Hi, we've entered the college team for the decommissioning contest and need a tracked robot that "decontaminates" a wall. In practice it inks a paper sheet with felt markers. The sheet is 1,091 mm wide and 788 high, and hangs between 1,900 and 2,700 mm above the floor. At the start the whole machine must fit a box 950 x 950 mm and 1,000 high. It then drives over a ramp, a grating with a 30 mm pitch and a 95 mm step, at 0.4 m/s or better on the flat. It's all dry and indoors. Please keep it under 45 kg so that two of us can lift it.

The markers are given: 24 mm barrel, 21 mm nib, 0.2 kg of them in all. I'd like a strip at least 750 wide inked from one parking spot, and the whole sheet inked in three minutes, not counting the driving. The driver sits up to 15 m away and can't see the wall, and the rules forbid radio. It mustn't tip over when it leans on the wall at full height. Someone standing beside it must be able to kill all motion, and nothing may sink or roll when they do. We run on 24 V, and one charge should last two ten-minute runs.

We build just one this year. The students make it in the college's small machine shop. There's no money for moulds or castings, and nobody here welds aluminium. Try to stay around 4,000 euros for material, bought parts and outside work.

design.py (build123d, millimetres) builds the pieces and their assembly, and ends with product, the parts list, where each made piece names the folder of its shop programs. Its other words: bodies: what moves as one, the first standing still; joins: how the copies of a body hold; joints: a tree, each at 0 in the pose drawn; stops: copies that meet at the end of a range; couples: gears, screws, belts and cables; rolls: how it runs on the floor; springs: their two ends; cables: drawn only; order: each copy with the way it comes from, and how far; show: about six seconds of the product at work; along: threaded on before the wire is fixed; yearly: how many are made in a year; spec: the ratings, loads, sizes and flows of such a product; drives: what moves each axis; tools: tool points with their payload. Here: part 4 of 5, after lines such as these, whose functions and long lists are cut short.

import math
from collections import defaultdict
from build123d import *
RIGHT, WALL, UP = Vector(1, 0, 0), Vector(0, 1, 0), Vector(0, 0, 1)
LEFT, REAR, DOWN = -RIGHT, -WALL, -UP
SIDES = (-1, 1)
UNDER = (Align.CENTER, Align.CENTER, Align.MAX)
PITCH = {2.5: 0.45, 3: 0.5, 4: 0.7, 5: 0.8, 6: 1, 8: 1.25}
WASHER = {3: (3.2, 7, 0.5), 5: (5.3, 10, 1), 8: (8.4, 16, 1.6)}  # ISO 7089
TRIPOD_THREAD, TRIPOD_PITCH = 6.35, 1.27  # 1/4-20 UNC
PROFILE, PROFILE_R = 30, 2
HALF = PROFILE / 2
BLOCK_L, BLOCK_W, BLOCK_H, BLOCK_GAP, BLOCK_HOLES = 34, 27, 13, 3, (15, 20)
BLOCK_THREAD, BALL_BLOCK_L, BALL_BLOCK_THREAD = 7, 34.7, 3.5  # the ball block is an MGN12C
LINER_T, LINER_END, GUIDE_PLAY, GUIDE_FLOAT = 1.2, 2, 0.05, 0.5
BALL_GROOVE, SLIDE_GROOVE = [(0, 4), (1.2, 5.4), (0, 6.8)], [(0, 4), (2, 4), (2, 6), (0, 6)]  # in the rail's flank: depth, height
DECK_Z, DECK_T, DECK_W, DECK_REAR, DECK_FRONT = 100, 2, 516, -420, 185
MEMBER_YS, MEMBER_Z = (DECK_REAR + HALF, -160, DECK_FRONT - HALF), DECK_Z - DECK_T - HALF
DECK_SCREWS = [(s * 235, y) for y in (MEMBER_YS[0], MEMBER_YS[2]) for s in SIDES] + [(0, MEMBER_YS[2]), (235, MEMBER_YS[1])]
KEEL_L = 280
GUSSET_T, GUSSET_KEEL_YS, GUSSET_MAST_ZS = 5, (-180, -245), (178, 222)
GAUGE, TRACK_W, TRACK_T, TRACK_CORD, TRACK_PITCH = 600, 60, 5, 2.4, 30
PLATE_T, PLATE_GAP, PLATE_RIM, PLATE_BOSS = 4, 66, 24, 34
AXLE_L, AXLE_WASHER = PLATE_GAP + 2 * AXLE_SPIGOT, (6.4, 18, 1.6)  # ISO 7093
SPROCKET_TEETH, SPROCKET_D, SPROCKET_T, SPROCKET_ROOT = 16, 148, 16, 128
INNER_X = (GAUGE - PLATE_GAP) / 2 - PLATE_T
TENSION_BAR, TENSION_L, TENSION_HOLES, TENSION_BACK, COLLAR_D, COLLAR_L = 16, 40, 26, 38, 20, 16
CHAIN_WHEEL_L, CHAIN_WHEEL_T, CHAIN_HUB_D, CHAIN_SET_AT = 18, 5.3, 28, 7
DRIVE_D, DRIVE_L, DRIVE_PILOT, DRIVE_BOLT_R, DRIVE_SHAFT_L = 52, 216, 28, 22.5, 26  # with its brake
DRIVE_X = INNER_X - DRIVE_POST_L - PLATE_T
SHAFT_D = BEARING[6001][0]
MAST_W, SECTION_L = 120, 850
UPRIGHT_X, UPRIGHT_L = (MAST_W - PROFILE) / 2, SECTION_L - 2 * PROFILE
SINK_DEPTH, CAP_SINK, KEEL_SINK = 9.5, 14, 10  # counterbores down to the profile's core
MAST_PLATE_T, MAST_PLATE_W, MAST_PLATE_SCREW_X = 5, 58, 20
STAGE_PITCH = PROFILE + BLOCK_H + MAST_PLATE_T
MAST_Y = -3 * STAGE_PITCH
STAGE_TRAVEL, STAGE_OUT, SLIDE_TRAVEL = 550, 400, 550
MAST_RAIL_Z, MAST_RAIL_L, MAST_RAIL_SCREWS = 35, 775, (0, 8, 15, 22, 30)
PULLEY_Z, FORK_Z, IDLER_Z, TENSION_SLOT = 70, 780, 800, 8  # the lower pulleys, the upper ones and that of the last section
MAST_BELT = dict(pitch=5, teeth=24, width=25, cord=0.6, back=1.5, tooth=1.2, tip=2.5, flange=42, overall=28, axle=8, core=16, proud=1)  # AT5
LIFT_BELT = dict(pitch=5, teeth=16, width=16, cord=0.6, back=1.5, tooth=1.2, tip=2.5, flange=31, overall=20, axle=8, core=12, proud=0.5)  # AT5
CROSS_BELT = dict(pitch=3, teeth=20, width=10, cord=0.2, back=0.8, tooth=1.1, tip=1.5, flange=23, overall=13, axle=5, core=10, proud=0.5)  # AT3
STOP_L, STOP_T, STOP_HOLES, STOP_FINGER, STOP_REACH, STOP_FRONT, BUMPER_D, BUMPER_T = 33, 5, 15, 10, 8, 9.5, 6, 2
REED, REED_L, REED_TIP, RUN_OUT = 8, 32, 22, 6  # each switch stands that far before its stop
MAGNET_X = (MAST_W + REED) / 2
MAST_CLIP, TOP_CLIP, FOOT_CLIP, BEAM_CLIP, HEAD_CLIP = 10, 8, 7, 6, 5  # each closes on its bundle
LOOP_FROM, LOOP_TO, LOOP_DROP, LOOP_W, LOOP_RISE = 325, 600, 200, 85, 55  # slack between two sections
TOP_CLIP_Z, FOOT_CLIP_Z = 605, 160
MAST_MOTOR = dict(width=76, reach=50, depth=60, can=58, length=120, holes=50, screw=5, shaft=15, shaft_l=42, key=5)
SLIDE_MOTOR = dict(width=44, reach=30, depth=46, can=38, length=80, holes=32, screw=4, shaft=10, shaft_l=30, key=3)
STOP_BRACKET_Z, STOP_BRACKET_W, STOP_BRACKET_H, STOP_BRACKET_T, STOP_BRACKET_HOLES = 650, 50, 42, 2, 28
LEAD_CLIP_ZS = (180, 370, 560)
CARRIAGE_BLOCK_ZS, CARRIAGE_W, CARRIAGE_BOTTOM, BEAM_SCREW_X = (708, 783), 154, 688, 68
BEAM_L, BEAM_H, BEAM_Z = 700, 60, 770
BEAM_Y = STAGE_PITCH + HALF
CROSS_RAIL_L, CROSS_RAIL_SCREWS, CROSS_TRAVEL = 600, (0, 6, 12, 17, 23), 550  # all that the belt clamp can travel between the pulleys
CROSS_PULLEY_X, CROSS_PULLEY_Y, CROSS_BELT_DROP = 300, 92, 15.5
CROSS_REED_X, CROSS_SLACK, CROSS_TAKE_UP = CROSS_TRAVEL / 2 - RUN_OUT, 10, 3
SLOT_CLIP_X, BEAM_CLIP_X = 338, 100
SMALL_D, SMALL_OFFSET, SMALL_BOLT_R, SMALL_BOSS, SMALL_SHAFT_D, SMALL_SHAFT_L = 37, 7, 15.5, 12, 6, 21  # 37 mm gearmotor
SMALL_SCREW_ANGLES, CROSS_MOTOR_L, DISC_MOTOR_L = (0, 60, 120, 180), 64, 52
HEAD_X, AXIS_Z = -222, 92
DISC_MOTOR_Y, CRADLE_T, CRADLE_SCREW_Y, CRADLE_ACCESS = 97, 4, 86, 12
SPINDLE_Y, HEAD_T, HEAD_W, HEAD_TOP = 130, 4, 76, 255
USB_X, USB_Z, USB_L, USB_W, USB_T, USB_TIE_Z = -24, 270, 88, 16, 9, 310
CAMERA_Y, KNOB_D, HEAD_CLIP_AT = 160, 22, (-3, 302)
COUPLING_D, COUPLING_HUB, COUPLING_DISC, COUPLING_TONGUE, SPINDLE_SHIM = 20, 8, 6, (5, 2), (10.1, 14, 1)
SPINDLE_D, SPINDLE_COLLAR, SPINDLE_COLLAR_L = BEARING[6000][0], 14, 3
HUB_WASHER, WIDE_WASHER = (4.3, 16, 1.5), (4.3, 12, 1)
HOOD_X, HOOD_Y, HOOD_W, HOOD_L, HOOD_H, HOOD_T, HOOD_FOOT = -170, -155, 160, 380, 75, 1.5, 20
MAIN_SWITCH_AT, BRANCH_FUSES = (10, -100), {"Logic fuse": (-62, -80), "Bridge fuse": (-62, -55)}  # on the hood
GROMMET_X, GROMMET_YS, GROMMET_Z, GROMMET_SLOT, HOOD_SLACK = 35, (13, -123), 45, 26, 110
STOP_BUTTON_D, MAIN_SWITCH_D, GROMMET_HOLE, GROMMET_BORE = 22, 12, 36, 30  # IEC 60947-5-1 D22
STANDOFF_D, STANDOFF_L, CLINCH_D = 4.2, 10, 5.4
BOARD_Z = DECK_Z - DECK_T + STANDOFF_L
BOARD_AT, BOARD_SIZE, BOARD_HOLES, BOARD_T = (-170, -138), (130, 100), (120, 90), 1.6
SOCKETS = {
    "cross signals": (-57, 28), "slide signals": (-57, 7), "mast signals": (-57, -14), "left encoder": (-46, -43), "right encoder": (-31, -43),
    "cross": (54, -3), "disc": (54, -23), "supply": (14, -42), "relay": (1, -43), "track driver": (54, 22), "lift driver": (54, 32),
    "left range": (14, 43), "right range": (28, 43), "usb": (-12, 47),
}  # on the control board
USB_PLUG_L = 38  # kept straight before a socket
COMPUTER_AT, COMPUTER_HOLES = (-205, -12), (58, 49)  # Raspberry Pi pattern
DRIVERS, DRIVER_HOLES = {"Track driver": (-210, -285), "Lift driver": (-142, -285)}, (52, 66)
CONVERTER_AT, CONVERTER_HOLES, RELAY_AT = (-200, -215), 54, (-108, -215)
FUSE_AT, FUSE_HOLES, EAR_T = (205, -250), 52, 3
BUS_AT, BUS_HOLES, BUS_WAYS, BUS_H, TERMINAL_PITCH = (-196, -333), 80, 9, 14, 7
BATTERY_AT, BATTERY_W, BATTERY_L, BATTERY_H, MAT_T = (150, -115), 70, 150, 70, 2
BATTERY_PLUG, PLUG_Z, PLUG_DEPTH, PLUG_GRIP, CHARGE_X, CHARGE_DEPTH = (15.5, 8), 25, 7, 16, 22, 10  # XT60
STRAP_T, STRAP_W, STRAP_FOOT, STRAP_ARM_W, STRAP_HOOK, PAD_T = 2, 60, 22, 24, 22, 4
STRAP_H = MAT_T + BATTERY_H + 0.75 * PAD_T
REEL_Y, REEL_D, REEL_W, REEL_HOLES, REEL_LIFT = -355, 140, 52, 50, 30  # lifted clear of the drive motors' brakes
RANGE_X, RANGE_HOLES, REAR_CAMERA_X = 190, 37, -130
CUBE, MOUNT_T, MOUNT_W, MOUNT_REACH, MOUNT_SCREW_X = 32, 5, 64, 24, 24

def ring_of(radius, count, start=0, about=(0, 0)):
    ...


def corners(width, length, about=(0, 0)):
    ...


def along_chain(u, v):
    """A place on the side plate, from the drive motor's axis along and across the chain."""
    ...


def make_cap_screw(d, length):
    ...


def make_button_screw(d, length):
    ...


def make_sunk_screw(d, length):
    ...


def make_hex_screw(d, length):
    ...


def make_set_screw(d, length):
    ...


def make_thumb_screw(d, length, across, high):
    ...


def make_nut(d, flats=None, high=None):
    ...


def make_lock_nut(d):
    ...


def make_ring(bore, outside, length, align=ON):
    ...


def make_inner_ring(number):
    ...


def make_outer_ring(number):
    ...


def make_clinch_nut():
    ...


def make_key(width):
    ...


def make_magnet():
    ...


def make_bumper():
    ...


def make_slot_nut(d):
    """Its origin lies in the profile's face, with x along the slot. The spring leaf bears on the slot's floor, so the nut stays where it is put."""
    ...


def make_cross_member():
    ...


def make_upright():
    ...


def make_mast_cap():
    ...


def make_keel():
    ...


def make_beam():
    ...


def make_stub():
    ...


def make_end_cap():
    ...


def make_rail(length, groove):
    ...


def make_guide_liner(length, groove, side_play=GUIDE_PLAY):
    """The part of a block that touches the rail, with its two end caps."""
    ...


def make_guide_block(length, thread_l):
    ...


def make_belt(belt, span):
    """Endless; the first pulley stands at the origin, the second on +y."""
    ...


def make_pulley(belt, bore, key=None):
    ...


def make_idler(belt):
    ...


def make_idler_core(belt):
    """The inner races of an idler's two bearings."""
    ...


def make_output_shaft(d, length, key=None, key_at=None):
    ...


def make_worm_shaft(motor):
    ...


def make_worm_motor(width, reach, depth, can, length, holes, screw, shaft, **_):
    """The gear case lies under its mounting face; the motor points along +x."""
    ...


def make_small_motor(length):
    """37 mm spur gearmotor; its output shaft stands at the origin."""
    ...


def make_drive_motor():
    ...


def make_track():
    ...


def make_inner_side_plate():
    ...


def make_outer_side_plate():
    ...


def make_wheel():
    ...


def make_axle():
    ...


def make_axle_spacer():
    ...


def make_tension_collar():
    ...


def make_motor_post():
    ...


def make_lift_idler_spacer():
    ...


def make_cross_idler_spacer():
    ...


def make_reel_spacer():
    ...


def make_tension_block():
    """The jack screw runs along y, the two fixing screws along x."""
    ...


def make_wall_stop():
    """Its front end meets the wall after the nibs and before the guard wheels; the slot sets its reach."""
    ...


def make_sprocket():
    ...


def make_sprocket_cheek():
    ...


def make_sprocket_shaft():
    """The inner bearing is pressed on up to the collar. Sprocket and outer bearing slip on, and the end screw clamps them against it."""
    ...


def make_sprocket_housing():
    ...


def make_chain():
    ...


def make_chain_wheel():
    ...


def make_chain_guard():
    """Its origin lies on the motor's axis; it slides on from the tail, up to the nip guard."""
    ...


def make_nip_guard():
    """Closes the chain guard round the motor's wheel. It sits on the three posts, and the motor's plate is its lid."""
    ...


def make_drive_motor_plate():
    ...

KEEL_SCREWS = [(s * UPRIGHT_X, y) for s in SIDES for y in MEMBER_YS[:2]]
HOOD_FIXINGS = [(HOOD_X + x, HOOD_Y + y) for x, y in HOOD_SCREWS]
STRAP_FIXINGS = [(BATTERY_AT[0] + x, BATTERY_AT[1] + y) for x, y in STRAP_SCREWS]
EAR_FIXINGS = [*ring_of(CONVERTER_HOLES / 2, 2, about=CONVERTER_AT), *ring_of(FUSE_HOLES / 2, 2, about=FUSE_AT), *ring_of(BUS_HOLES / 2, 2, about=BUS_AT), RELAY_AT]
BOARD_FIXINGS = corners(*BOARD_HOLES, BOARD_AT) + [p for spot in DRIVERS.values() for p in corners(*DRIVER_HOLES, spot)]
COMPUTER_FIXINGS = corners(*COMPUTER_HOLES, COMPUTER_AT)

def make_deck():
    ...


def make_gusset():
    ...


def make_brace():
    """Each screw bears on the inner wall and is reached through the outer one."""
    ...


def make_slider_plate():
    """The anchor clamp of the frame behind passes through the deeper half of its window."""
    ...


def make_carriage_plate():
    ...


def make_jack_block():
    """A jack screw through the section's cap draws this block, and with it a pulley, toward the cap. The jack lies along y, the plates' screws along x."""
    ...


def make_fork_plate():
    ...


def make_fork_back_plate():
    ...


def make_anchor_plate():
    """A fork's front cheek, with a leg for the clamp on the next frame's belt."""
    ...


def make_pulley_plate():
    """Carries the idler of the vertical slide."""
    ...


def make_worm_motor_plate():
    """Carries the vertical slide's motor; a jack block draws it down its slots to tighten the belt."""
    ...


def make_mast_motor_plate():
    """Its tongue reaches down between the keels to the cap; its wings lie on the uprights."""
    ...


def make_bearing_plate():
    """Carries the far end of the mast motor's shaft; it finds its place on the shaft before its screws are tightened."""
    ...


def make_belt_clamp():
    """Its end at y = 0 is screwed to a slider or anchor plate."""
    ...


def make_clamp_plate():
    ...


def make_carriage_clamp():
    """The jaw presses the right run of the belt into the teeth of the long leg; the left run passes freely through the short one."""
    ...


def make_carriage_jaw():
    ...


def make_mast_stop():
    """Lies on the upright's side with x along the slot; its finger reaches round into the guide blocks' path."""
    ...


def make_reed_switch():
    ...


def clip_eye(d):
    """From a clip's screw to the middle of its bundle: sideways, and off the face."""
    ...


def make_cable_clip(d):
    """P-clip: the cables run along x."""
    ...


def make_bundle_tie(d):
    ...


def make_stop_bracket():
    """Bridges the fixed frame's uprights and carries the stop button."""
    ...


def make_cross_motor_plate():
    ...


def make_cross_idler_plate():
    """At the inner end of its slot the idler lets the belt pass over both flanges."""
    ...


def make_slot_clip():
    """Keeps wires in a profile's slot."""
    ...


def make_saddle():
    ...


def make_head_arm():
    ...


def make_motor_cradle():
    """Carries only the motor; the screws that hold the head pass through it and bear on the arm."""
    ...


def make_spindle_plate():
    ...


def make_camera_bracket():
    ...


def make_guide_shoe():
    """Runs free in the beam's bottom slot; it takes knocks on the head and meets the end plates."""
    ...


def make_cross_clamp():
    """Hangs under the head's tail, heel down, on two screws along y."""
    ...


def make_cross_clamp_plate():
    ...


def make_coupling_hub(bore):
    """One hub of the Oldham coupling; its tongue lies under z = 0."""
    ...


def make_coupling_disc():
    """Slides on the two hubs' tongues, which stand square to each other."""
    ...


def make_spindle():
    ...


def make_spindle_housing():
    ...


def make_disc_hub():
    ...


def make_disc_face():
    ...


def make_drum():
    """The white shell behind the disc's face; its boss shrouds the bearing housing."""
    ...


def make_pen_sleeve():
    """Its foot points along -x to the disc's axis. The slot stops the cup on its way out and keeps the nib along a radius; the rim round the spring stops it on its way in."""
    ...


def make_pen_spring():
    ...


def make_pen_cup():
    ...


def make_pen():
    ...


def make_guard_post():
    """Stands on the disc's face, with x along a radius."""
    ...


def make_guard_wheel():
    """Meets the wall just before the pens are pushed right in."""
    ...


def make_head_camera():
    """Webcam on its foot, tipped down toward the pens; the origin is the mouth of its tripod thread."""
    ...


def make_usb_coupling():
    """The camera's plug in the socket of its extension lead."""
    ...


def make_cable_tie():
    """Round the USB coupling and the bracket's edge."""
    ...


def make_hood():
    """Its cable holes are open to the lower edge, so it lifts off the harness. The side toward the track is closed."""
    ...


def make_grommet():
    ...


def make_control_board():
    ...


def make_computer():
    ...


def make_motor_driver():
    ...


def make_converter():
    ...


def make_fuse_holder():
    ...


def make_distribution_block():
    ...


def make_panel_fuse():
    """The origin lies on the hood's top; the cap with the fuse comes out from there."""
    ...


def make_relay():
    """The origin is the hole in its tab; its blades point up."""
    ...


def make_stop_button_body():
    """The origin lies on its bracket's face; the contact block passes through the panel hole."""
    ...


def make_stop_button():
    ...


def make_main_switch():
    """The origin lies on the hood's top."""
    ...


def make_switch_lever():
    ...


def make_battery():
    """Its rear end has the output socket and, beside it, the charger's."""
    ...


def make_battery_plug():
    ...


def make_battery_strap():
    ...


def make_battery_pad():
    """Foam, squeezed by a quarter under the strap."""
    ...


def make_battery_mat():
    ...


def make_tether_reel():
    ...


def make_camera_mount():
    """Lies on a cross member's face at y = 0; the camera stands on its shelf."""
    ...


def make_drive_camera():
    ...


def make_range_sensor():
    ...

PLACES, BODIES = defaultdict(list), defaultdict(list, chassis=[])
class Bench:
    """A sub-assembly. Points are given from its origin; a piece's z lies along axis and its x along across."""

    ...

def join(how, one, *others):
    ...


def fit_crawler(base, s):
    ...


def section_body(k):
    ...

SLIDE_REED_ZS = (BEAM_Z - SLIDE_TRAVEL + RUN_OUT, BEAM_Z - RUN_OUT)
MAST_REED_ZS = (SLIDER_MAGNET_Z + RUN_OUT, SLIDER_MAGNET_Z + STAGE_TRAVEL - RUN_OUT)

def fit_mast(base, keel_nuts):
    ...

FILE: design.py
def fit_electrics(base, member_nuts, keel_nuts):
    def deck(spot, up=0):
        return Vector(*spot, DECK_Z + up)

    for piece, spot in (("Control board", BOARD_AT), *DRIVERS.items(), ("Computer", COMPUTER_AT)):
        base.put(piece, (*spot, BOARD_Z))
    base.screw("Button screw M3x8", [(*p, BOARD_Z + BOARD_T) for p in BOARD_FIXINGS])
    base.screw("Cap screw M2.5x6", [(*p, BOARD_Z + BOARD_T) for p in COMPUTER_FIXINGS])
    for piece, spot in (("Converter", CONVERTER_AT), ("Relay", RELAY_AT), ("Fuse holder", FUSE_AT), ("Distribution block", BUS_AT)):
        base.put(piece, deck(spot))
    base.screw("Button screw M4x8", [deck(p, EAR_T) for p in EAR_FIXINGS])
    join("glue", "Deck-1", base.put("Battery mat", deck(BATTERY_AT)))
    battery = base.put("Battery", deck(BATTERY_AT, MAT_T))
    unit = base.aside("strap")
    strap = unit.put("Battery strap", deck(BATTERY_AT))
    join("glue", strap, unit.put("Battery pad", deck(BATTERY_AT, STRAP_H), way=DOWN, travel=90))
    for way in (WALL, REAR):
        join("glue", strap, unit.put("Bumper", deck(BATTERY_AT, STRAP_H - 14) + way * (BATTERY_L / 2 + BUMPER_T), way, way=-way, travel=10))
    base.take(unit, UP, 90)
    base.screw("Button screw M4x8", [deck(p, STRAP_T) for p in STRAP_FIXINGS])

    feet = [deck(p, PROFILE) for p in corners(2 * UPRIGHT_X, REEL_HOLES, (0, REEL_Y))]
    base.many("Reel spacer", feet)
    base.put("Tether reel", deck((0, REEL_Y), PROFILE + REEL_LIFT))
    base.bolt("Button screw M5x40", feet, UP, REEL_LIFT + EAR_T, keel_nuts)
    for name, point, way in (("front", Vector(0, DECK_FRONT, MEMBER_Z), WALL), ("rear", Vector(REAR_CAMERA_X, DECK_REAR, MEMBER_Z), REAR)):
        unit, shelf = base.aside(name + " camera"), point + way * MOUNT_REACH + UP * (HALF - 2)
        unit.put("Camera mount", point, UP, way.cross(UP))
        unit.put("Drive camera", shelf, UP, way.cross(UP))
        unit.many("Camera screw", [shelf + DOWN * MOUNT_T], DOWN)
        base.take(unit, way, 30)
        base.bolt("Button screw M5x12", [point + RIGHT * s * MOUNT_SCREW_X for s in SIDES], way, MOUNT_T, member_nuts)
    base.many("Range sensor", [(s * RANGE_X, DECK_FRONT, MEMBER_Z) for s in SIDES], WALL)
    base.bolt("Button screw M3x10", [(s * RANGE_X + t * RANGE_HOLES / 2, DECK_FRONT, MEMBER_Z) for s in SIDES for t in SIDES], WALL, 2, member_nuts)

    unit = Bench("hood", "chassis", deck((HOOD_X, HOOD_Y)))
    hood = unit.put("Hood", (0, 0, 0))
    point = Vector(*MAIN_SWITCH_AT, HOOD_H)
    pair = unit.step([unit.place("Main switch", point), unit.place("Switch lever", point + UP * 7, UP.rotate(Axis.X, 11), body="main switch")], DOWN)
    unit.put("Main switch nut", point)
    unit.hinge("main switch", point + UP * 7, RIGHT, range=[-22, 0], holds_by=pair)
    for piece, spot in BRANCH_FUSES.items():
        unit.put(piece, (*spot, HOOD_H))
        unit.put("Fuse nut", (*spot, HOOD_H - HOOD_T), DOWN)
    grommets = [unit.put("Grommet", ((HOOD_W - HOOD_T) / 2, y, GROMMET_Z), RIGHT, travel=10) for y in GROMMET_YS]
    grommets += [unit.put("Grommet", (GROMMET_X, s * (HOOD_L - HOOD_T) / 2, GROMMET_Z), WALL * s, travel=10) for s in SIDES]
    join("snap", hood, *grommets)
    base.take(unit, UP, 100)
    base.many("Button screw M4x8", [deck(p, HOOD_T) for p in HOOD_FIXINGS], travel=2 * HOOD_H)
    join("press", battery, base.put("Battery plug", deck(BATTERY_AT, MAT_T + PLUG_Z) + REAR * BATTERY_L / 2, REAR, travel=15))


def build_robot():
    base = Bench("base", "chassis")
    base.put("Inner side plate", (-INNER_X - PLATE_T, 0, 0), RIGHT)
    base.many("Cross member", [(-INNER_X, y, MEMBER_Z) for y in MEMBER_YS], RIGHT)
    member_nuts = base.slot_nuts(RIGHT, 2 * INNER_X)
    base.put("Inner side plate", (INNER_X, 0, 0), RIGHT)
    for s in SIDES:
        base.screw("Button screw M8x25", [(s * (INNER_X + PLATE_T), y, MEMBER_Z) for y in MEMBER_YS], RIGHT * s)

    unit, under = base.aside("deck"), DECK_Z - DECK_T
    deck = unit.put("Deck", (0, 0, under))
    join("press", deck, *unit.many("Clinch nut M4", [(*p, under) for p in HOOD_FIXINGS + STRAP_FIXINGS + EAR_FIXINGS], DOWN))
    join("press", deck, *unit.many("Standoff M3", [(*p, under) for p in BOARD_FIXINGS], way=DOWN))
    join("press", deck, *unit.many("Standoff M2.5", [(*p, under) for p in COMPUTER_FIXINGS], way=DOWN))
    base.take(unit, UP, 130)
    base.bolt("Button screw M5x10", [(*p, under) for p in DECK_SCREWS], UP, DECK_T, member_nuts)
    base.many("Keel", [(s * UPRIGHT_X, MAST_Y, DECK_Z + HALF) for s in SIDES], REAR, way=UP)
    keel_nuts = base.slot_nuts(REAR, KEEL_L)
    base.bolt("Cap screw M5x30", [(*p, under) for p in KEEL_SCREWS], UP, DECK_T + PROFILE - SINK_DEPTH, member_nuts)

    for s in SIDES:
        fit_crawler(base, s)
    fit_mast(base, keel_nuts)
    fit_electrics(base, member_nuts, keel_nuts)
    return base.steps


ORDER = build_robot()


# ================================================================ wiring
RED, BLACK, BLUE = "#b5252f plastic", "black rubber", "#2f6fb5 plastic"
CABLES = []


def fixed(body, *points, origin=(0, 0, 0)):
    return [(body, Vector(origin) + Vector(p)) for p in points]


def wire(d, finish, path, bend=None):
    """A cable along (body, corner) pairs, with its corners rounded to the bend radius where the straights allow."""
    spots = [p for _, p in path]
    runs = [b - a for a, b in zip(spots, spots[1:])]
    wanted = [0, *((bend or 5 * d) * math.tan(math.radians(a.get_angle(b)) / 2) for a, b in zip(runs, runs[1:])), 0]
    share = [min(1, (run.length - 0.5) / max(a + b, 1e-6)) for run, a, b in zip(runs, wanted, wanted[1:])]
    through = [(path[0][0], spots[0], runs[0])]
    for k, (before, after) in enumerate(zip(runs, runs[1:]), 1):
        cut = wanted[k] * min(share[k - 1], share[k])
        for point, way in ((spots[k] - before.normalized() * cut, before), (spots[k] + after.normalized() * cut, after)):
            if (point - through[-1][1]).length > 1:
                through.append((path[k][0], point, way))
    if (spots[-1] - through[-1][1]).length < 1:
        through.pop()
    through.append((path[-1][0], spots[-1], runs[-1]))
    CABLES.append({"d": d, "finish": finish, "through": [[body, [round(v, 2) for v in point], [round(v, 4) for v in way.normalized()]] for body, point, way in through]})


def bundled(path, across, d, angle):
    """The way of a cable that lies at the rim of a bundle, whose middle follows the path."""
    spots = [p for _, p in path]
    ways = [(b - a).normalized() for a, b in zip(spots, spots[1:])]
    own = [spots[0] + ways[0].cross(WALL).normalized().rotate(Axis((0, 0, 0), ways[0]), angle) * (across - d) / 2]
    for corner, before, after in zip(spots[1:], ways, ways[1:] + ways[-1:]):
        mitre = before + after
        own.append(own[-1] + before * (corner - own[-1]).dot(mitre) / before.dot(mitre))
    return [(body, point) for (body, _), point in zip(path, own)]

def tie(piece, path, k, head):
    """A cable tie in the middle of the run that leads to a bundle's corner k, where the path gets a point of its own."""
    (body, start), (_, end) = path[k - 1 : k + 1]
    way, middle = (end - start).normalized(), (start + end) / 2
    path.insert(k, (body, middle))
    ORDER.append({"put": [Bench("harness", body).place(piece, middle, way, head - way * head.dot(way))], "in_place": "tied"})


def socket(name, shift=0):
    return Vector(BOARD_AT[0] + SOCKETS[name][0] + shift, BOARD_AT[1] + SOCKETS[name][1], BOARD_Z + BOARD_T)


def terminals(driver):
    """First motor, minus and plus, second motor."""
    x, y = DRIVERS[driver]
    return [Vector(x + TERMINAL_PITCH * (n - 2.5), y - 30, BOARD_Z + BOARD_T + 12) for n in range(6)]


def onto(point, z):
    """Comes down on a terminal from the height z."""
    return [Vector(point.X, point.Y, z), point]


def jumper(d, finish, start, end, z, *over):
    wire(d, finish, fixed("chassis", *onto(start, z)[::-1], *[(*p, z) for p in over], *onto(end, z)))


def in_clip(k, z, d=MAST_CLIP, side=REAR):
    """The middle of the bundle, at the height z on section k."""
    reach, off = clip_eye(d)
    return Vector(-MAST_W / 2 - off, MAST_Y + k * STAGE_PITCH + HALF, DECK_Z + k * STAGE_OUT + z) + side * reach


def down_the_mast(inside):
    """From the last section through a slack loop at each stage, and that far into the hood."""
    path, out = fixed("stage 3", in_clip(3, LOOP_FROM + 20)), LEFT * LOOP_W
    for k in (3, 2, 1):
        leaves, enters = in_clip(k, LOOP_FROM), in_clip(k - 1, LOOP_TO)
        path += fixed(section_body(k), leaves + DOWN * LOOP_DROP, leaves + DOWN * LOOP_DROP + out)
        path += fixed(section_body(k - 1), enters + UP * LOOP_RISE + out, enters + UP * LOOP_RISE)
    foot = in_clip(0, GROMMET_Z) + LEFT * (GUSSET_T + 1)
    return path + fixed("chassis", in_clip(0, LOOP_FROM - 30), foot + UP * 130, foot, (HOOD_X + HOOD_W / 2 - inside, foot.Y, foot.Z))


LANES = {name: 230 + 360 * k / 7 for k, name in enumerate(("slide signals", "disc black", "disc red", "camera", "cross", "cross signals", "upper reed"))}


def trunk(name, d, inside, *end):
    """A cable's way down the mast; the vertical slide's motor cable is the bundle's core."""
    return bundled(down_the_mast(inside), MAST_CLIP, d, LANES[name]) + fixed("chassis", *end)


def computer_port(y, z):
    """A plug in one of the computer's sockets, with the straight before it."""
    mouth = Vector(COMPUTER_AT[0] + 54.5, COMPUTER_AT[1] + y, BOARD_Z + BOARD_T + z)
    return [mouth + RIGHT * (USB_PLUG_L + 10), mouth]


def wire_mast():
    # the loose loops at the beam stand out to the rear, which gives the slides their slack
    last = Vector(0, 0, DECK_Z + 3 * STAGE_OUT)
    beam, face_y = last + UP * BEAM_Z, SPINDLE_Y - HEAD_T

    def head(*points):
        return fixed("head", *points, origin=beam + RIGHT * HEAD_X)

    def carriage(*points):
        return fixed("carriage", *points, origin=beam)

    def top_clip(*heights):
        return fixed("stage 3", *(in_clip(3, TOP_CLIP_Z + z, TOP_CLIP) for z in heights))

    # camera and disc motor: one bundle arches from the head to the mast
    arch = head((-12, 98, 176), (11, 78, 140), (31, 48, 98)) + carriage((-184, 10, 84), (-194, -50, 100), (-178, -95, 114), (-116, -66, 84)) + fixed("carriage", in_clip(3, SECTION_L - 20, TOP_CLIP) + (-4, -5, 0))
    tie("Bundle tie", arch, 2, RIGHT)
    tie("Bundle tie", arch, 7, UP)
    usb_y = face_y - USB_T / 2
    wire(3, BLACK, head((-24, 203, 398), (-32, 188, 436), (-24, 140, 434), (8, 122, 416), (44, 108, 420), (46, 100, 392), (10, 112, 392), (USB_X, usb_y, 392), (USB_X, usb_y, USB_Z + USB_L)), 20)
    wire(3, BLACK, head((USB_X, usb_y, USB_Z), (USB_X, usb_y, 261), (-64, 114, 236)) + bundled(arch, BEAM_CLIP, 3, 180) + bundled(top_clip(120, -20), TOP_CLIP, 3, 24)
         + trunk("camera", 3, 34, (-124, -70, 147), *computer_port(-19, 12)), 30)
    eye = Vector(HEAD_CLIP_AT[0], face_y - clip_eye(HEAD_CLIP)[1], HEAD_CLIP_AT[1] + clip_eye(HEAD_CLIP)[0])
    tags = Vector(0, DISC_MOTOR_Y - DISC_MOTOR_L + 8, AXIS_Z + SMALL_OFFSET + SMALL_D / 2 - 1.5)
    rising = head(tags, (14, 60, 148), (18, 90, 187), (11, 110, 236), (7, 114, 290), eye + RIGHT * 16, eye + LEFT * 7, eye + (-13, -13, -3))
    tie("Pair tie", rising, 4, RIGHT)
    for name, finish, s, angles, slack in (("disc red", RED, 1, (180, 60, 312), ((-37, 108, 250), (-33, 104, 212))), ("disc black", BLACK, -1, (0, 300, 240), ((-16, 112, 238), (-26, 110, 208)))):
        wire(2.5, finish, bundled(rising, HEAD_CLIP, 2.5, angles[0]) + head(*slack) + bundled(arch, BEAM_CLIP, 2.5, angles[1]) + bundled(top_clip(120, -20), TOP_CLIP, 2.5, angles[2])
             + trunk(name, 2.5, 58 + 4 * s, *onto(socket("disc") + WALL * 1.25 * s, 136 - 3 * s)), 30)

    # cross slide: the head wraps the beam's wall side, so these leads go round its ends into the rear slot. Two clips hold them taut over the carriage plate.
    slot_y, back_y, end = STAGE_PITCH + 4.5, BEAM_Y + HALF + REED / 2, BEAM_L / 2 + 14
    eye_y, eye_z = STAGE_PITCH - clip_eye(BEAM_CLIP)[1], HALF + clip_eye(BEAM_CLIP)[0]
    cap = Vector(CROSS_PULLEY_X + SMALL_D / 2 - 1, CROSS_PULLEY_Y + SMALL_OFFSET, HALF)
    reed_top = REED_L - REED_TIP + 3 - HALF

    def along_beam(s):
        half = [(end, slot_y, HALF), (BEAM_CLIP_X + 56, slot_y, HALF), (BEAM_CLIP_X + 34, eye_y, HALF), (BEAM_CLIP_X + 12, eye_y, eye_z), (BEAM_CLIP_X - 8, eye_y, eye_z)]
        return [(s * x, y, z) for x, y, z in (*half, (CARRIAGE_W / 2 + 2, STAGE_PITCH - MAST_PLATE_T / 2, (BEAM_H + BEAM_CLIP) / 2))]

    across = carriage(cap, (end, cap.Y, HALF), *along_beam(1), *along_beam(-1)[::-1])
    sag = Spline((-128, 8, 15), (-188, -60, -24), (-236, -128, -100), (-201, -100, -146), (-142, -50, -160), (-98, -18, -155)).positions([k / 13 for k in range(14)])
    bight = carriage(*sag[:7]) + fixed("stage 3", *sag[7:], origin=beam)
    tie("Bundle tie", bight, 6, LEFT)
    for name, angles, inside in (("cross", (0, 96), 26), ("cross signals", (180, 168), 60)):
        wire(3, RED, bundled(across[:-3] + bight, BEAM_CLIP, 3, angles[0]) + bundled(top_clip(20, 3, -20), TOP_CLIP, 3, angles[1]) + trunk(name, 3, inside, *onto(socket(name), 138)[name == "cross":]), 30)
    for finish, s in zip((RED, BLACK), SIDES):
        wire(2, finish, bundled(across + carriage((-end, back_y, HALF), (-CROSS_REED_X, back_y, HALF), (-CROSS_REED_X, back_y, reed_top)), BEAM_CLIP, 2, 90 * s))
        wire(2, finish, carriage((CROSS_REED_X, back_y + 2 * s, reed_top), (CROSS_REED_X, cap.Y + 2 * s, HALF), cap + (2 - SMALL_D, 2 * s, 0)))

    # vertical slide: its motor and signal cables turn down into the bundle; each reed's lead goes to the encoder cap
    cap = last + (-SLIDE_MOTOR["reach"] - SLIDE_MOTOR["length"], PROFILE + MAST_PLATE_T + SLIDE_MOTOR["depth"] / 2, PULLEY_Z)
    clip = in_clip(3, FOOT_CLIP_Z, FOOT_CLIP, WALL)
    rising = fixed("stage 3", cap, cap + LEFT * 25, clip + (-70, 0, -45), clip + DOWN * 45, clip + UP * 16, clip + (-20, 0, 44))
    lower, upper = (last + (-MAGNET_X - REED / 2, HALF - 5.5, z) for z in SLIDE_REED_ZS)
    motor, signals = down_the_mast(14), trunk("slide signals", 3, 70, *onto(socket("slide signals"), 134))
    screws = terminals("Lift driver")[4:]
    wire(4, BLACK, bundled(rising, FOOT_CLIP, 4, 90) + fixed("stage 3", motor[0][1] + (-34, 12, 42), motor[0][1] + UP * 42) + motor[1:]
         + fixed("chassis", (-104, -190, 128), (-104, -300, 128), *onto((screws[0] + screws[1]) / 2, 142)), 30)
    wire(3, BLACK, bundled(rising, FOOT_CLIP, 3, 270) + fixed("stage 3", signals[0][1] + (-20, 26, 30), signals[0][1] + UP * 30) + signals[1:], 30)
    wire(2, BLACK, bundled(rising, FOOT_CLIP, 2, 349) + fixed("stage 3", lower + LEFT * 17, lower), 30)
    wire(2, BLACK, bundled(rising, FOOT_CLIP, 2, 191) + fixed("stage 3", clip + (-20, 0, 90))
         + bundled(fixed("stage 3", motor[0][1], in_clip(3, LOOP_FROM - 20)), MAST_CLIP, 2, LANES["upper reed"])[::-1]
         + top_clip(-200, 60) + fixed("stage 3", upper + (-12, 0, -14), upper + LEFT * 12, upper), 30)


def wire_base():
    grommets = {
        "side": (Vector(HOOD_X + HOOD_W / 2, HOOD_Y + GROMMET_YS[1], DECK_Z + GROMMET_Z), RIGHT),
        **{name: (Vector(HOOD_X + GROMMET_X, HOOD_Y, DECK_Z + GROMMET_Z) + out * HOOD_L / 2, out) for name, out in (("rear", REAR), ("front", WALL))},
    }

    def through(grommet, hour, outside, inside=16):
        """Into the hood by a grommet, in which each cable has its own place round the clock."""
        centre, out = grommets[grommet]
        spot = centre + UP.rotate(Axis((0, 0, 0), out), 30 * hour) * (GROMMET_BORE / 2 - 4)
        return [spot + out * outside, spot - out * inside]

    def lead(d, finish, *points):
        wire(d, finish, fixed("chassis", *points))

    track, lift = terminals("Track driver"), terminals("Lift driver")
    ways = [Vector(BUS_AT[0] + TERMINAL_PITCH * (n - BUS_WAYS // 2), BUS_AT[1], DECK_Z + BUS_H) for n in range(BUS_WAYS)]
    minus, plus = ways[:5], ways[5:]
    blades = [Vector(*p, DECK_Z + 33) for p in ring_of(9, 4, about=(RELAY_AT[0] - 24, RELAY_AT[1]))]  # coil, contact in, coil, contact out
    switch = Vector(HOOD_X + MAIN_SWITCH_AT[0], HOOD_Y + MAIN_SWITCH_AT[1], DECK_Z + HOOD_H - 19)
    converter, fuse = Vector(*CONVERTER_AT, DECK_Z + 18), Vector(*FUSE_AT, DECK_Z + 26)
    plug = Vector(BATTERY_AT[0], BATTERY_AT[1] - BATTERY_L / 2 - PLUG_GRIP, DECK_Z + MAT_T + PLUG_Z)
    logic_fuse, bridge_fuse = (Vector(HOOD_X + x + 5, HOOD_Y + y, DECK_Z + HOOD_H - 16) for x, y in BRANCH_FUSES.values())

    def from_hood(terminal, out, wide):
        """A lead from a part in the hood makes a bight, so that the hood can be laid aside."""
        turn = terminal + out + WALL * HOOD_SLACK
        return [terminal, terminal + out, turn, turn + RIGHT * wide]

    # supply
    lead(4, RED, plug + RIGHT * 3.6, plug + (3.6, -24, 0), plug + (8, -44, 30), *onto(fuse + LEFT * 12, plug.Z + 30))
    lead(4, RED, *onto(fuse + RIGHT * 12, 146)[::-1], *through("side", 8, 280, 15), *from_hood(switch + (8.5, -8, 10), RIGHT * 18, 28)[::-1])
    lead(4, BLACK, plug + LEFT * 3.6, *through("side", 3, 236, 95), *onto(minus[2], 146))
    lead(4, RED, *from_hood(switch + WALL * 15, WALL * 5, 28), *onto(blades[1], switch.Z))
    jumper(4, RED, blades[3], plus[2], 163, (-143, -280))
    for driver, way, z in ((track, (4, 0), 136), (lift, (3, 3), 168)):
        jumper(4, BLACK, minus[way[0]], driver[2], z)
        jumper(4, RED, plus[way[1]], driver[3], z)
    lead(4, RED, *from_hood(bridge_fuse + UP * 8, RIGHT * 14, 28), *onto(plus[1], bridge_fuse.Z + 8))
    lead(3, RED, *from_hood(bridge_fuse + DOWN * 4, RIGHT * 12, 22), *onto(socket("supply"), 152))
    jumper(3, BLACK, minus[1], socket("supply", 4), 129, (-217, -310), (-176, -270), (-166, -200))
    lead(4, RED, switch + (-8.5, 10, 3), switch + (-25, 10, 3), logic_fuse + RIGHT * 16, logic_fuse)
    lead(2, RED, *from_hood(logic_fuse + DOWN * 8, RIGHT * 8, 16), *onto(socket("supply", -4), 148))
    lead(2, RED, *from_hood(logic_fuse + DOWN * 11, RIGHT * 8, 16), *onto(converter + (-8, -8, 0), 144))
    jumper(2, BLACK, minus[0], converter + (-14, -8, 0), 127, (-240, -320), (-240, -250))
    for finish, shift in ((RED, 0), (BLACK, 5)):
        jumper(2, finish, converter + (-14 + shift, 8, 0), Vector(COMPUTER_AT[0] - 23 + shift, COMPUTER_AT[1] + 24.5, BOARD_Z + BOARD_T + 8.5), 128)

    # stop circuit: down the left upright's rear slot
    button = Vector(0, MAST_Y - 16, DECK_Z + STOP_BRACKET_Z - 6.5)
    for s, hour, end in ((-1, 9, blades[0]), (1, 10, socket("relay", -1.25))):
        slot = Vector(1.2 * s - UPRIGHT_X, MAST_Y + 4, DECK_Z)
        start = button + RIGHT * 3 * s
        lead(2, RED, start, start + DOWN * 24, slot + (0, -12, LEAD_CLIP_ZS[-1] + 36), slot + UP * (LEAD_CLIP_ZS[-1] + 16), slot + UP * (LEAD_CLIP_ZS[0] - 16),
             *through("side", hour, slot.X - HOOD_X - HOOD_W / 2, 26 + 4 * s), *onto(end, 146))
    jumper(2, BLACK, blades[2], socket("relay", 1.25), 142)

    # serial lines and USB
    for (name, (x, y)), z in zip(DRIVERS.items(), (134, 130)):
        jumper(2.5, BLACK, socket(name.lower()), Vector(x, y + 31, BOARD_Z + BOARD_T + 10), z, (-162, -200), (-162, -236))
    mouth = socket("usb") + UP * 3
    lead(3, BLACK, mouth, mouth + WALL * (USB_PLUG_L + 2), mouth + (80, USB_PLUG_L + 2, 0), *computer_port(-19, 4))

    # crawler motors with their encoders
    for s, hours, ends in ((-1, (4, 5, 1), (*track[:2], socket("left encoder"))), (1, (6, 5, 7), (*track[4:], socket("right encoder")))):
        for n, (finish, hour, end) in enumerate(zip((RED, BLACK, BLACK), hours, ends)):
            start = Vector(s * (DRIVE_X - DRIVE_L + 30 - 6 * n), *along_chain(0, 0)) + UP * (DRIVE_D / 2 - 1)
            aside = Vector(s * (140 - 6 * n), start.Y + 30, start.Z + 16 + 4 * n)
            way_in = through("rear", hour, 28, 12) if s < 0 else through("side", hour, 210 - 6 * n, 60)
            lead(3, finish, start, (start.X, start.Y, aside.Z), aside, *way_in, *onto(end, 141 + 4 * (s < 0) * (2 - n)))

    # mast motor; each reed's lead goes to its encoder cap
    cap = Vector(0, MAST_Y - MAST_PLATE_T - MAST_MOTOR["depth"] / 2, DECK_Z + PULLEY_Z + MAST_MOTOR["reach"] + MAST_MOTOR["length"])
    for x, finish, hour, ends in ((-12, BLACK, 11, [(-176, -226, 136), *onto(socket("mast signals"), 136)]), (-6, RED, 0, onto(lift[0], 156)), (0, BLACK, 1, onto(lift[1], 154))):
        start = cap + RIGHT * x
        lead(3, finish, start, start + UP * 22, start + (0, -50, 22), *through("side", hour, x - HOOD_X - HOOD_W / 2, 40), *ends)
    lower, upper = (Vector(MAGNET_X, MAST_Y + HALF, DECK_Z + z - s * REED / 2) for s, z in zip(SIDES, MAST_REED_ZS))
    slot, corner = Vector(MAST_W / 2 - 4, lower.Y, DECK_Z + LEAD_CLIP_ZS[1] - 20), Vector(MAGNET_X + 6, MAST_Y - 4, cap.Z + 20)
    lead(2, BLACK, lower, lower + UP * 20, corner + DOWN * 6, *onto(cap + RIGHT * 16, corner.Z - 6))
    lead(2, BLACK, upper, upper + DOWN * 10, (slot.X, slot.Y, upper.Z - 30), slot, slot + (12, 0, -30), corner, *onto(cap + RIGHT * 10, corner.Z))

    # tether, driving cameras and range sensors
    hub = Vector(-REEL_W / 2 - 4, REEL_Y, DECK_Z + PROFILE + REEL_LIFT + REEL_D / 2 + 6)
    lead(4, BLUE, hub, hub + LEFT * 18, hub + (-18, -30, 0), hub + (-90, -30, 0), *through("rear", 9, 26, 16), (-97, -312, 122), (-97, -20, 122), *computer_port(18, 7))
    back = Vector(REAR_CAMERA_X, DECK_REAR - MOUNT_REACH + CUBE / 2 - 4, MEMBER_Z + 32)
    lead(3, BLACK, back, back + WALL * 40, *through("rear", 8, 20, 12), (-97, -324, 116), (-97, -80, 116), (-104, -50, 130), *computer_port(-1, 12))
    back = Vector(0, DECK_FRONT + MOUNT_REACH - CUBE / 2 + 4, MEMBER_Z + 32)
    lead(3, BLACK, back, back + REAR * 45, (-85, back.Y - 45, DECK_Z + 6), (-90, 100, DECK_Z + 12), *through("front", 5, 40), (-108, 8, 134), *computer_port(-1, 4))
    for s, hour, name in ((-1, 8, "left range"), (1, 7, "right range")):
        top = Vector(s * RANGE_X, DECK_FRONT + 6, MEMBER_Z + 6.5)
        lead(2.5, BLACK, top, top + UP * 16, top + (0, -40, 16), (3 * s - 140, top.Y - 40, top.Z + 16), *through("front", hour, 36), *onto(socket(name), 150))


wire_mast()
wire_base()


def copies(name, piece):
    return [place * piece for place in PLACES[name]]


if __name__ == "__main__":
    assembly = Compound(children=[
        *copies("Inner side plate", make_inner_side_plate()),  # Inner side plate
        *copies("Cross member", make_cross_member()),  # Cross member
        *copies("Deck", make_deck()),  # Deck
        *copies("Keel", make_keel()),  # Keel
        *copies("Motor post", make_motor_post()),  # Motor post
        *copies("Sprocket housing", make_sprocket_housing()),  # Sprocket housing
        *copies("Sprocket shaft", make_sprocket_shaft()),  # Sprocket shaft
        *copies("Sprocket", make_sprocket()),  # Sprocket
        *copies("Sprocket cheek", make_sprocket_cheek()),  # Sprocket cheek
        *copies("Axle spacer", make_axle_spacer()),  # Axle spacer
        *copies("Wheel", make_wheel()),  # Wheel
        *copies("Axle", make_axle()),  # Axle
        *copies("Axle washer", make_ring(*AXLE_WASHER)),  # Axle washer
        *copies("Track", make_track()),  # Track
        *copies("Outer side plate", make_outer_side_plate()),  # Outer side plate
        *copies("Tension collar", make_tension_collar()),  # Tension collar
        *copies("Tension block", make_tension_block()),  # Tension block
        *copies("Wall stop", make_wall_stop()),  # Wall stop
        *copies("Chain wheel", make_chain_wheel()),  # Chain wheel
        *copies("Drive motor plate", make_drive_motor_plate()),  # Drive motor plate
        *copies("Drive motor", make_drive_motor()),  # Drive motor
        *copies("Drive motor shaft", make_output_shaft(SHAFT_D, DRIVE_SHAFT_L, 4, DRIVE_SHAFT_L - CHAIN_WHEEL_L / 2)),  # Drive motor shaft
        *copies("Chain", make_chain()),  # Chain
        *copies("Chain guard", make_chain_guard()),  # Chain guard
        *copies("Nip guard", make_nip_guard()),  # Nip guard
        *copies("Mast cap", make_mast_cap()),  # Mast cap
        *copies("Upright", make_upright()),  # Upright
        *copies("Mast rail", make_rail(MAST_RAIL_L, SLIDE_GROOVE)),  # Mast rail
        *copies("Anchor plate", make_anchor_plate()),  # Anchor plate
        *copies("Fork plate", make_fork_plate()),  # Fork plate
        *copies("Fork back plate", make_fork_back_plate()),  # Fork back plate
        *copies("Jack block", make_jack_block()),  # Jack block
        *copies("Mast idler", make_idler(MAST_BELT)),  # Mast idler
        *copies("Mast idler core", make_idler_core(MAST_BELT)),  # Mast idler core
        *copies("Mast pulley", make_pulley(MAST_BELT, MAST_MOTOR["shaft"], MAST_MOTOR["key"])),  # Mast pulley
        *copies("Mast belt", make_belt(MAST_BELT, FORK_Z - PULLEY_Z)),  # Mast belt
        *copies("Mast motor plate", make_mast_motor_plate()),  # Mast motor plate
        *copies("Bearing plate", make_bearing_plate()),  # Bearing plate
        *copies("Lift idler spacer", make_lift_idler_spacer()),  # Lift idler spacer
        *copies("Lift idler", make_idler(LIFT_BELT)),  # Lift idler
        *copies("Lift idler core", make_idler_core(LIFT_BELT)),  # Lift idler core
        *copies("Worm motor plate", make_worm_motor_plate()),  # Worm motor plate
        *copies("Mast motor", make_worm_motor(**MAST_MOTOR)),  # Mast motor
        *copies("Mast motor shaft", make_worm_shaft(MAST_MOTOR)),  # Mast motor shaft
        *copies("Lift pulley", make_pulley(LIFT_BELT, SLIDE_MOTOR["shaft"], SLIDE_MOTOR["key"])),  # Lift pulley
        *copies("Lift belt", make_belt(LIFT_BELT, IDLER_Z - PULLEY_Z)),  # Lift belt
        *copies("Cable clip", make_cable_clip(MAST_CLIP)),  # Cable clip
        *copies("Cable clip 8", make_cable_clip(TOP_CLIP)),  # Cable clip 8
        *copies("Cable clip 7", make_cable_clip(FOOT_CLIP)),  # Cable clip 7
        *copies("Cable clip 6", make_cable_clip(BEAM_CLIP)),  # Cable clip 6
        *copies("Cable clip 5", make_cable_clip(HEAD_CLIP)),  # Cable clip 5
        *copies("Bundle tie", make_bundle_tie(BEAM_CLIP)),  # Bundle tie
        *copies("Pair tie", make_bundle_tie(HEAD_CLIP)),  # Pair tie
        *copies("Reed switch", make_reed_switch()),  # Reed switch
        *copies("Slider plate", make_slider_plate()),  # Slider plate
        *copies("Guide liner", make_guide_liner(BLOCK_L, SLIDE_GROOVE)),  # Guide liner
        *copies("Guide block", make_guide_block(BLOCK_L, BLOCK_THREAD)),  # Guide block
        *copies("Magnet", make_magnet()),  # Magnet
        *copies("Floating liner", make_guide_liner(BLOCK_L, SLIDE_GROOVE, GUIDE_FLOAT)),  # Floating liner
        *copies("Floating block", make_guide_block(BLOCK_L, BLOCK_THREAD)),  # Floating block
        *copies("Wide washer", make_ring(*WIDE_WASHER)),  # Wide washer
        *copies("Pulley plate", make_pulley_plate()),  # Pulley plate
        *copies("Slide motor", make_worm_motor(**SLIDE_MOTOR)),  # Slide motor
        *copies("Slide motor shaft", make_worm_shaft(SLIDE_MOTOR)),  # Slide motor shaft
        *copies("Gusset", make_gusset()),  # Gusset
        *copies("Brace", make_brace()),  # Brace
        *copies("Mast stop", make_mast_stop()),  # Mast stop
        *copies("Bumper", make_bumper()),  # Bumper
        *copies("Belt clamp", make_belt_clamp()),  # Belt clamp
        *copies("Clamp plate", make_clamp_plate()),  # Clamp plate
        *copies("Beam", make_beam()),  # Beam
        *copies("Cross rail", make_rail(CROSS_RAIL_L, BALL_GROOVE)),  # Cross rail
        *copies("Carriage plate", make_carriage_plate()),  # Carriage plate
        *copies("Ball block ends", make_guide_liner(BALL_BLOCK_L, BALL_GROOVE)),  # Ball block ends
        *copies("Ball block", make_guide_block(BALL_BLOCK_L, BALL_BLOCK_THREAD)),  # Ball block
        *copies("Saddle", make_saddle()),  # Saddle
        *copies("Stub", make_stub()),  # Stub
        *copies("End cap", make_end_cap()),  # End cap
        *copies("Head arm", make_head_arm()),  # Head arm
        *copies("Motor cradle", make_motor_cradle()),  # Motor cradle
        *copies("Disc motor", make_small_motor(DISC_MOTOR_L)),  # Disc motor
        *copies("Disc motor shaft", make_output_shaft(SMALL_SHAFT_D, SMALL_SHAFT_L)),  # Disc motor shaft
        *copies("Spindle housing", make_spindle_housing()),  # Spindle housing
        *copies("Spindle", make_spindle()),  # Spindle
        *copies("Coupling", make_coupling_disc()),  # Coupling
        *copies("Coupling motor hub", make_coupling_hub(SMALL_SHAFT_D)),  # Coupling motor hub
        *copies("Coupling spindle hub", make_coupling_hub(SPINDLE_D)),  # Coupling spindle hub
        *copies("Spindle shim", make_ring(*SPINDLE_SHIM)),  # Spindle shim
        *copies("Spindle plate", make_spindle_plate()),  # Spindle plate
        *copies("Guide shoe", make_guide_shoe()),  # Guide shoe
        *copies("Disc face", make_disc_face()),  # Disc face
        *copies("Disc hub", make_disc_hub()),  # Disc hub
        *copies("Guard post", make_guard_post()),  # Guard post
        *copies("Guard wheel", make_guard_wheel()),  # Guard wheel
        *copies("Pen sleeve", make_pen_sleeve()),  # Pen sleeve
        *copies("Pen spring", make_pen_spring()),  # Pen spring
        *copies("Pen cup", make_pen_cup()),  # Pen cup
        *copies("Pen", make_pen()),  # Pen
        *copies("Drum", make_drum()),  # Drum
        *copies("Hub washer", make_ring(*HUB_WASHER)),  # Hub washer
        *copies("Camera bracket", make_camera_bracket()),  # Camera bracket
        *copies("Head camera", make_head_camera()),  # Head camera
        *copies("Camera screw", make_thumb_screw(TRIPOD_THREAD, 9.5, 14, 4)),  # Camera screw
        *copies("USB coupling", make_usb_coupling()),  # USB coupling
        *copies("Cable tie", make_cable_tie()),  # Cable tie
        *copies("Thumb screw", make_thumb_screw(4, 8, KNOB_D, 10)),  # Thumb screw
        *copies("Cross idler plate", make_cross_idler_plate()),  # Cross idler plate
        *copies("Cross idler spacer", make_cross_idler_spacer()),  # Cross idler spacer
        *copies("Cross idler", make_idler(CROSS_BELT)),  # Cross idler
        *copies("Cross idler core", make_idler_core(CROSS_BELT)),  # Cross idler core
        *copies("Cross motor plate", make_cross_motor_plate()),  # Cross motor plate
        *copies("Cross motor", make_small_motor(CROSS_MOTOR_L)),  # Cross motor
        *copies("Cross motor shaft", make_output_shaft(SMALL_SHAFT_D, SMALL_SHAFT_L)),  # Cross motor shaft
        *copies("Cross pulley", make_pulley(CROSS_BELT, SMALL_SHAFT_D)),  # Cross pulley
        *copies("Cross belt", make_belt(CROSS_BELT, 2 * CROSS_PULLEY_X)),  # Cross belt
        *copies("Cross clamp", make_cross_clamp()),  # Cross clamp
        *copies("Cross clamp plate", make_cross_clamp_plate()),  # Cross clamp plate
        *copies("Slot clip", make_slot_clip()),  # Slot clip
        *copies("Carriage clamp", make_carriage_clamp()),  # Carriage clamp
        *copies("Carriage jaw", make_carriage_jaw()),  # Carriage jaw
        *copies("Control board", make_control_board()),  # Control board
        *copies("Track driver", make_motor_driver()),  # Track driver
        *copies("Lift driver", make_motor_driver()),  # Lift driver
        *copies("Computer", make_computer()),  # Computer
        *copies("Converter", make_converter()),  # Converter
        *copies("Relay", make_relay()),  # Relay
        *copies("Fuse holder", make_fuse_holder()),  # Fuse holder
        *copies("Distribution block", make_distribution_block()),  # Distribution block
        *copies("Battery mat", make_battery_mat()),  # Battery mat
        *copies("Battery", make_battery()),  # Battery
        *copies("Battery plug", make_battery_plug()),  # Battery plug
        *copies("Battery strap", make_battery_strap()),  # Battery strap
        *copies("Battery pad", make_battery_pad()),  # Battery pad
        *copies("Reel spacer", make_reel_spacer()),  # Reel spacer
        *copies("Tether reel", make_tether_reel()),  # Tether reel
        *copies("Camera mount", make_camera_mount()),  # Camera mount
        *copies("Drive camera", make_drive_camera()),  # Drive camera
        *copies("Range sensor", make_range_sensor()),  # Range sensor
        *copies("Hood", make_hood()),  # Hood
        *copies("Stop bracket", make_stop_bracket()),  # Stop bracket
        *copies("Stop button body", make_stop_button_body()),  # Stop button body
        *copies("Stop button", make_stop_button()),  # Stop button
        *copies("Stop button nut", make_nut(STOP_BUTTON_D, 27, 5)),  # Stop button nut
        *copies("Main switch", make_main_switch()),  # Main switch
        *copies("Switch lever", make_switch_lever()),  # Switch lever
        *copies("Main switch nut", make_nut(MAIN_SWITCH_D, 14, 2.5)),  # Main switch nut
        *copies("Logic fuse", make_panel_fuse()),  # Logic fuse
        *copies("Fuse nut", make_nut(MAIN_SWITCH_D, 14, 2.5)),  # Fuse nut
        *copies("Bridge fuse", make_panel_fuse()),  # Bridge fuse
        *copies("Grommet", make_grommet()),  # Grommet
        *copies("Bearing 608 inner ring", make_inner_ring(608)),  # Bearing 608 inner ring
        *copies("Bearing 608 outer ring", make_outer_ring(608)),  # Bearing 608 outer ring
        *copies("Bearing 6000 inner ring", make_inner_ring(6000)),  # Bearing 6000 inner ring
        *copies("Bearing 6000 outer ring", make_outer_ring(6000)),  # Bearing 6000 outer ring
        *copies("Bearing 6001 inner ring", make_inner_ring(6001)),  # Bearing 6001 inner ring
        *copies("Bearing 6001 outer ring", make_outer_ring(6001)),  # Bearing 6001 outer ring
        *copies("Bearing 6902 inner ring", make_inner_ring(6902)),  # Bearing 6902 inner ring
        *copies("Bearing 6902 outer ring", make_outer_ring(6902)),  # Bearing 6902 outer ring
        *copies("Button screw M3x8", make_button_screw(3, 8)),  # Button screw M3x8
        *copies("Button screw M3x10", make_button_screw(3, 10)),  # Button screw M3x10
        *copies("Button screw M4x8", make_button_screw(4, 8)),  # Button screw M4x8
        *copies("Button screw M4x10", make_button_screw(4, 10)),  # Button screw M4x10
        *copies("Button screw M4x12", make_button_screw(4, 12)),  # Button screw M4x12
        *copies("Button screw M4x35", make_button_screw(4, 35)),  # Button screw M4x35
        *copies("Button screw M4x45", make_button_screw(4, 45)),  # Button screw M4x45
        *copies("Button screw M5x10", make_button_screw(5, 10)),  # Button screw M5x10
        *copies("Button screw M5x12", make_button_screw(5, 12)),  # Button screw M5x12
        *copies("Button screw M5x16", make_button_screw(5, 16)),  # Button screw M5x16
        *copies("Button screw M5x30", make_button_screw(5, 30)),  # Button screw M5x30
        *copies("Button screw M5x35", make_button_screw(5, 35)),  # Button screw M5x35
        *copies("Button screw M5x40", make_button_screw(5, 40)),  # Button screw M5x40
        *copies("Button screw M6x16", make_button_screw(6, 16)),  # Button screw M6x16
        *copies("Button screw M8x25", make_button_screw(8, 25)),  # Button screw M8x25
        *copies("Button screw M8x35", make_button_screw(8, 35)),  # Button screw M8x35
        *copies("Button screw M8x40", make_button_screw(8, 40)),  # Button screw M8x40
        *copies("Cap screw M2.5x6", make_cap_screw(2.5, 6)),  # Cap screw M2.5x6
        *copies("Cap screw M3x8", make_cap_screw(3, 8)),  # Cap screw M3x8
        *copies("Cap screw M3x12", make_cap_screw(3, 12)),  # Cap screw M3x12
        *copies("Cap screw M3x16", make_cap_screw(3, 16)),  # Cap screw M3x16
        *copies("Cap screw M3x20", make_cap_screw(3, 20)),  # Cap screw M3x20
        *copies("Cap screw M3x25", make_cap_screw(3, 25)),  # Cap screw M3x25
        *copies("Cap screw M4x20", make_cap_screw(4, 20)),  # Cap screw M4x20
        *copies("Cap screw M4x50", make_cap_screw(4, 50)),  # Cap screw M4x50
        *copies("Cap screw M5x30", make_cap_screw(5, 30)),  # Cap screw M5x30
        *copies("Cap screw M6x30", make_cap_screw(6, 30)),  # Cap screw M6x30
        *copies("Cap screw M8x35", make_cap_screw(8, 35)),  # Cap screw M8x35
        *copies("Cap screw M8x40", make_cap_screw(8, 40)),  # Cap screw M8x40
        *copies("Clinch nut M4", make_clinch_nut()),  # Clinch nut M4
        *copies("Hex screw M5x12", make_hex_screw(5, 12)),  # Hex screw M5x12
        *copies("Hex screw M5x50", make_hex_screw(5, 50)),  # Hex screw M5x50
        *copies("Insert M4", make_ring(4, 5, 6, UNDER)),  # Insert M4
        *copies("Key 3x12", make_key(3)),  # Key 3x12
        *copies("Key 4x14", make_key(4)),  # Key 4x14
        *copies("Key 5x25", make_key(5)),  # Key 5x25
        *copies("Lock nut M3", make_lock_nut(3)),  # Lock nut M3
        *copies("Lock nut M5", make_lock_nut(5)),  # Lock nut M5
        *copies("Lock nut M8", make_lock_nut(8)),  # Lock nut M8
        *copies("Nut M5", make_nut(5)),  # Nut M5
        *copies("Nut M8", make_nut(8)),  # Nut M8
        *copies("Set screw M3x4", make_set_screw(3, 4)),  # Set screw M3x4
        *copies("Set screw M3x5", make_set_screw(3, 5)),  # Set screw M3x5
        *copies("Set screw M4x5", make_set_screw(4, 5)),  # Set screw M4x5
        *copies("Slot nut M3", make_slot_nut(3)),  # Slot nut M3
        *copies("Slot nut M5", make_slot_nut(5)),  # Slot nut M5
        *copies("Standoff M2.5", make_ring(2.5, STANDOFF_D, STANDOFF_L)),  # Standoff M2.5

        *copies("Standoff M3", make_ring(3, STANDOFF_D, STANDOFF_L)),  # Standoff M3
        *copies("Sunk screw M3x6", make_sunk_screw(3, 6)),  # Sunk screw M3x6
        *copies("Sunk screw M3x10", make_sunk_screw(3, 10)),  # Sunk screw M3x10
        *copies("Sunk screw M4x12", make_sunk_screw(4, 12)),  # Sunk screw M4x12
        *copies("Sunk screw M5x12", make_sunk_screw(5, 12)),  # Sunk screw M5x12
        *copies("Sunk screw M5x16", make_sunk_screw(5, 16)),  # Sunk screw M5x16
        *copies("Washer M3", make_ring(*WASHER[3])),  # Washer M3
        *copies("Washer M5", make_ring(*WASHER[5])),  # Washer M5
        *copies("Washer M8", make_ring(*WASHER[8])),  # Washer M8
    ])


def made(material, finish, *names):
    return {name: {"folder": name.lower().replace(" ", "_"), "material": material, "finish": finish} for name in names}


def bought(name, material, finish, grams, threads=()):
    return {"bought": name, "material": material, "finish": finish, "grams": grams, "threads": list(threads)}


def thread(d, spots, start, end, male=False, pitch=None):
    return [{"male": male, "d": d, "pitch": pitch or PITCH[d], "from": [x, y, start], "to": [x, y, end]} for x, y in spots]


def radial_thread(d, outside, bore, z=0):
    return [{"male": False, "d": d, "pitch": PITCH[d], "from": [outside, 0, z], "to": [bore / 2, 0, z]}]


def gearmotor(piece, name, finish, grams, shaft_grams, threads):
    return {piece: bought(name, "steel", finish, grams, threads), piece + " shaft": bought(name, "steel", "steel", shaft_grams)}


def driven(distance):
    return {"roll": distance, **{f"{side} crawler": 360 * distance / SPROCKET_TEETH / TRACK_PITCH for side in ("left", "right")}}


CENTRE = [(0, 0)]
STANDARDS = {"Cap screw": "ISO4762", "Button screw": "ISO7380", "Sunk screw": "ISO10642", "Set screw": "ISO4026", "Hex screw": "ISO4017", "Nut": "ISO4032", "Lock nut": "ISO10511", "Washer": "ISO7089"}
GUIDE = "miniature guide carriage size 12 with dry polymer liner"
FLOATING_GUIDE = f"{GUIDE}, floating {GUIDE_FLOAT} mm to each side"
OLDHAM = "Oldham coupling 20 x 22, bores 6 and 10, 2 N m rated, 4 peak, for 1.5 mm and 3 degrees of misalignment"
MAST_IDLER = "toothed idler AT5 24 teeth for 25 mm belt, two ball bearings 608, bore 8"
BALL_GUIDE = "recirculating ball guide carriage MGN12C"
LIFT_IDLER, CROSS_IDLER = "toothed idler AT5 16 teeth for 16 mm belt, two ball bearings, bore 8", "toothed idler AT3 20 teeth for 10 mm belt, two ball bearings, bore 5"
STOP_BUTTON, MAIN_SWITCH = "emergency stop switch 22 mm, latching mushroom, 1 NC 24 V 3 A", "toggle switch 24 V 30 A"

product = {
    "name": "Tracked wall-decontamination robot",
    "yearly": 1,
    "pieces": {
        **made("aluminium 6063-T6", "aluminium", "Cross member", "Keel", "Upright", "Mast cap", "Beam", "Stub", "Brace"),
        **made("aluminium 5052-H32", "aluminium", "Inner side plate", "Outer side plate", "Wall stop", "Deck", "Gusset", "Drive motor plate", "Hood", "Battery strap"),
        **made("aluminium 5052-H32", "aluminium", "Slider plate", "Carriage plate", "Anchor plate", "Pulley plate", "Worm motor plate"),
        **made("aluminium 5052-H32", "aluminium", "Fork plate", "Fork back plate", "Mast motor plate", "Bearing plate", "Clamp plate", "Stop bracket"),
        **made("aluminium 5052-H32", "black anodised", "Cross clamp plate"),
        **made("aluminium 6061-T6", "black anodised", "Cross clamp"),
        **made("aluminium 5052-H32", "aluminium", "Cross motor plate", "Cross idler plate", "Saddle", "Head arm", "Spindle plate", "Camera bracket"),
        **made("aluminium 6061-T6", "aluminium", "Axle", "Sprocket", "Sprocket housing", "Spindle housing", "Disc hub", "Pen cup"),
        **made("aluminium 6061-T6", "aluminium", "Axle spacer", "Motor post", "Lift idler spacer", "Cross idler spacer", "Reel spacer", "Mast stop", "Belt clamp", "Jack block"),
        "Tension block": {"folder": "tension_block", "material": "aluminium 6061-T6", "finish": "aluminium", "threads": [{"male": False, "d": 5, "pitch": PITCH[5], "from": [0, -TENSION_BAR / 2, 0], "to": [0, TENSION_BAR / 2, 0]}]},
        **made("stainless steel 303", "stainless steel", "Sprocket shaft", "Tension collar", "Spindle"),
        **made("acetal (POM)", "white plastic", "Wheel", "Sprocket cheek", "Guide shoe", "Disc face", "Guard wheel"),
        **made("PETG", "black plastic", "Carriage clamp", "Carriage jaw", "Chain guard", "Nip guard", "Camera mount"),
        **made("PETG", "#cfc6b8 plastic", "Pen sleeve", "Motor cradle"),
        **made("PA12", "white plastic", "Drum", "Guard post"),
        **made("stainless steel 304", "stainless steel", "Pen spring"),
        **made("foam", "black rubber", "Battery pad"),
        **made("rubber", "black rubber", "Battery mat"),
        **made("FR4", "green plastic", "Control board"),
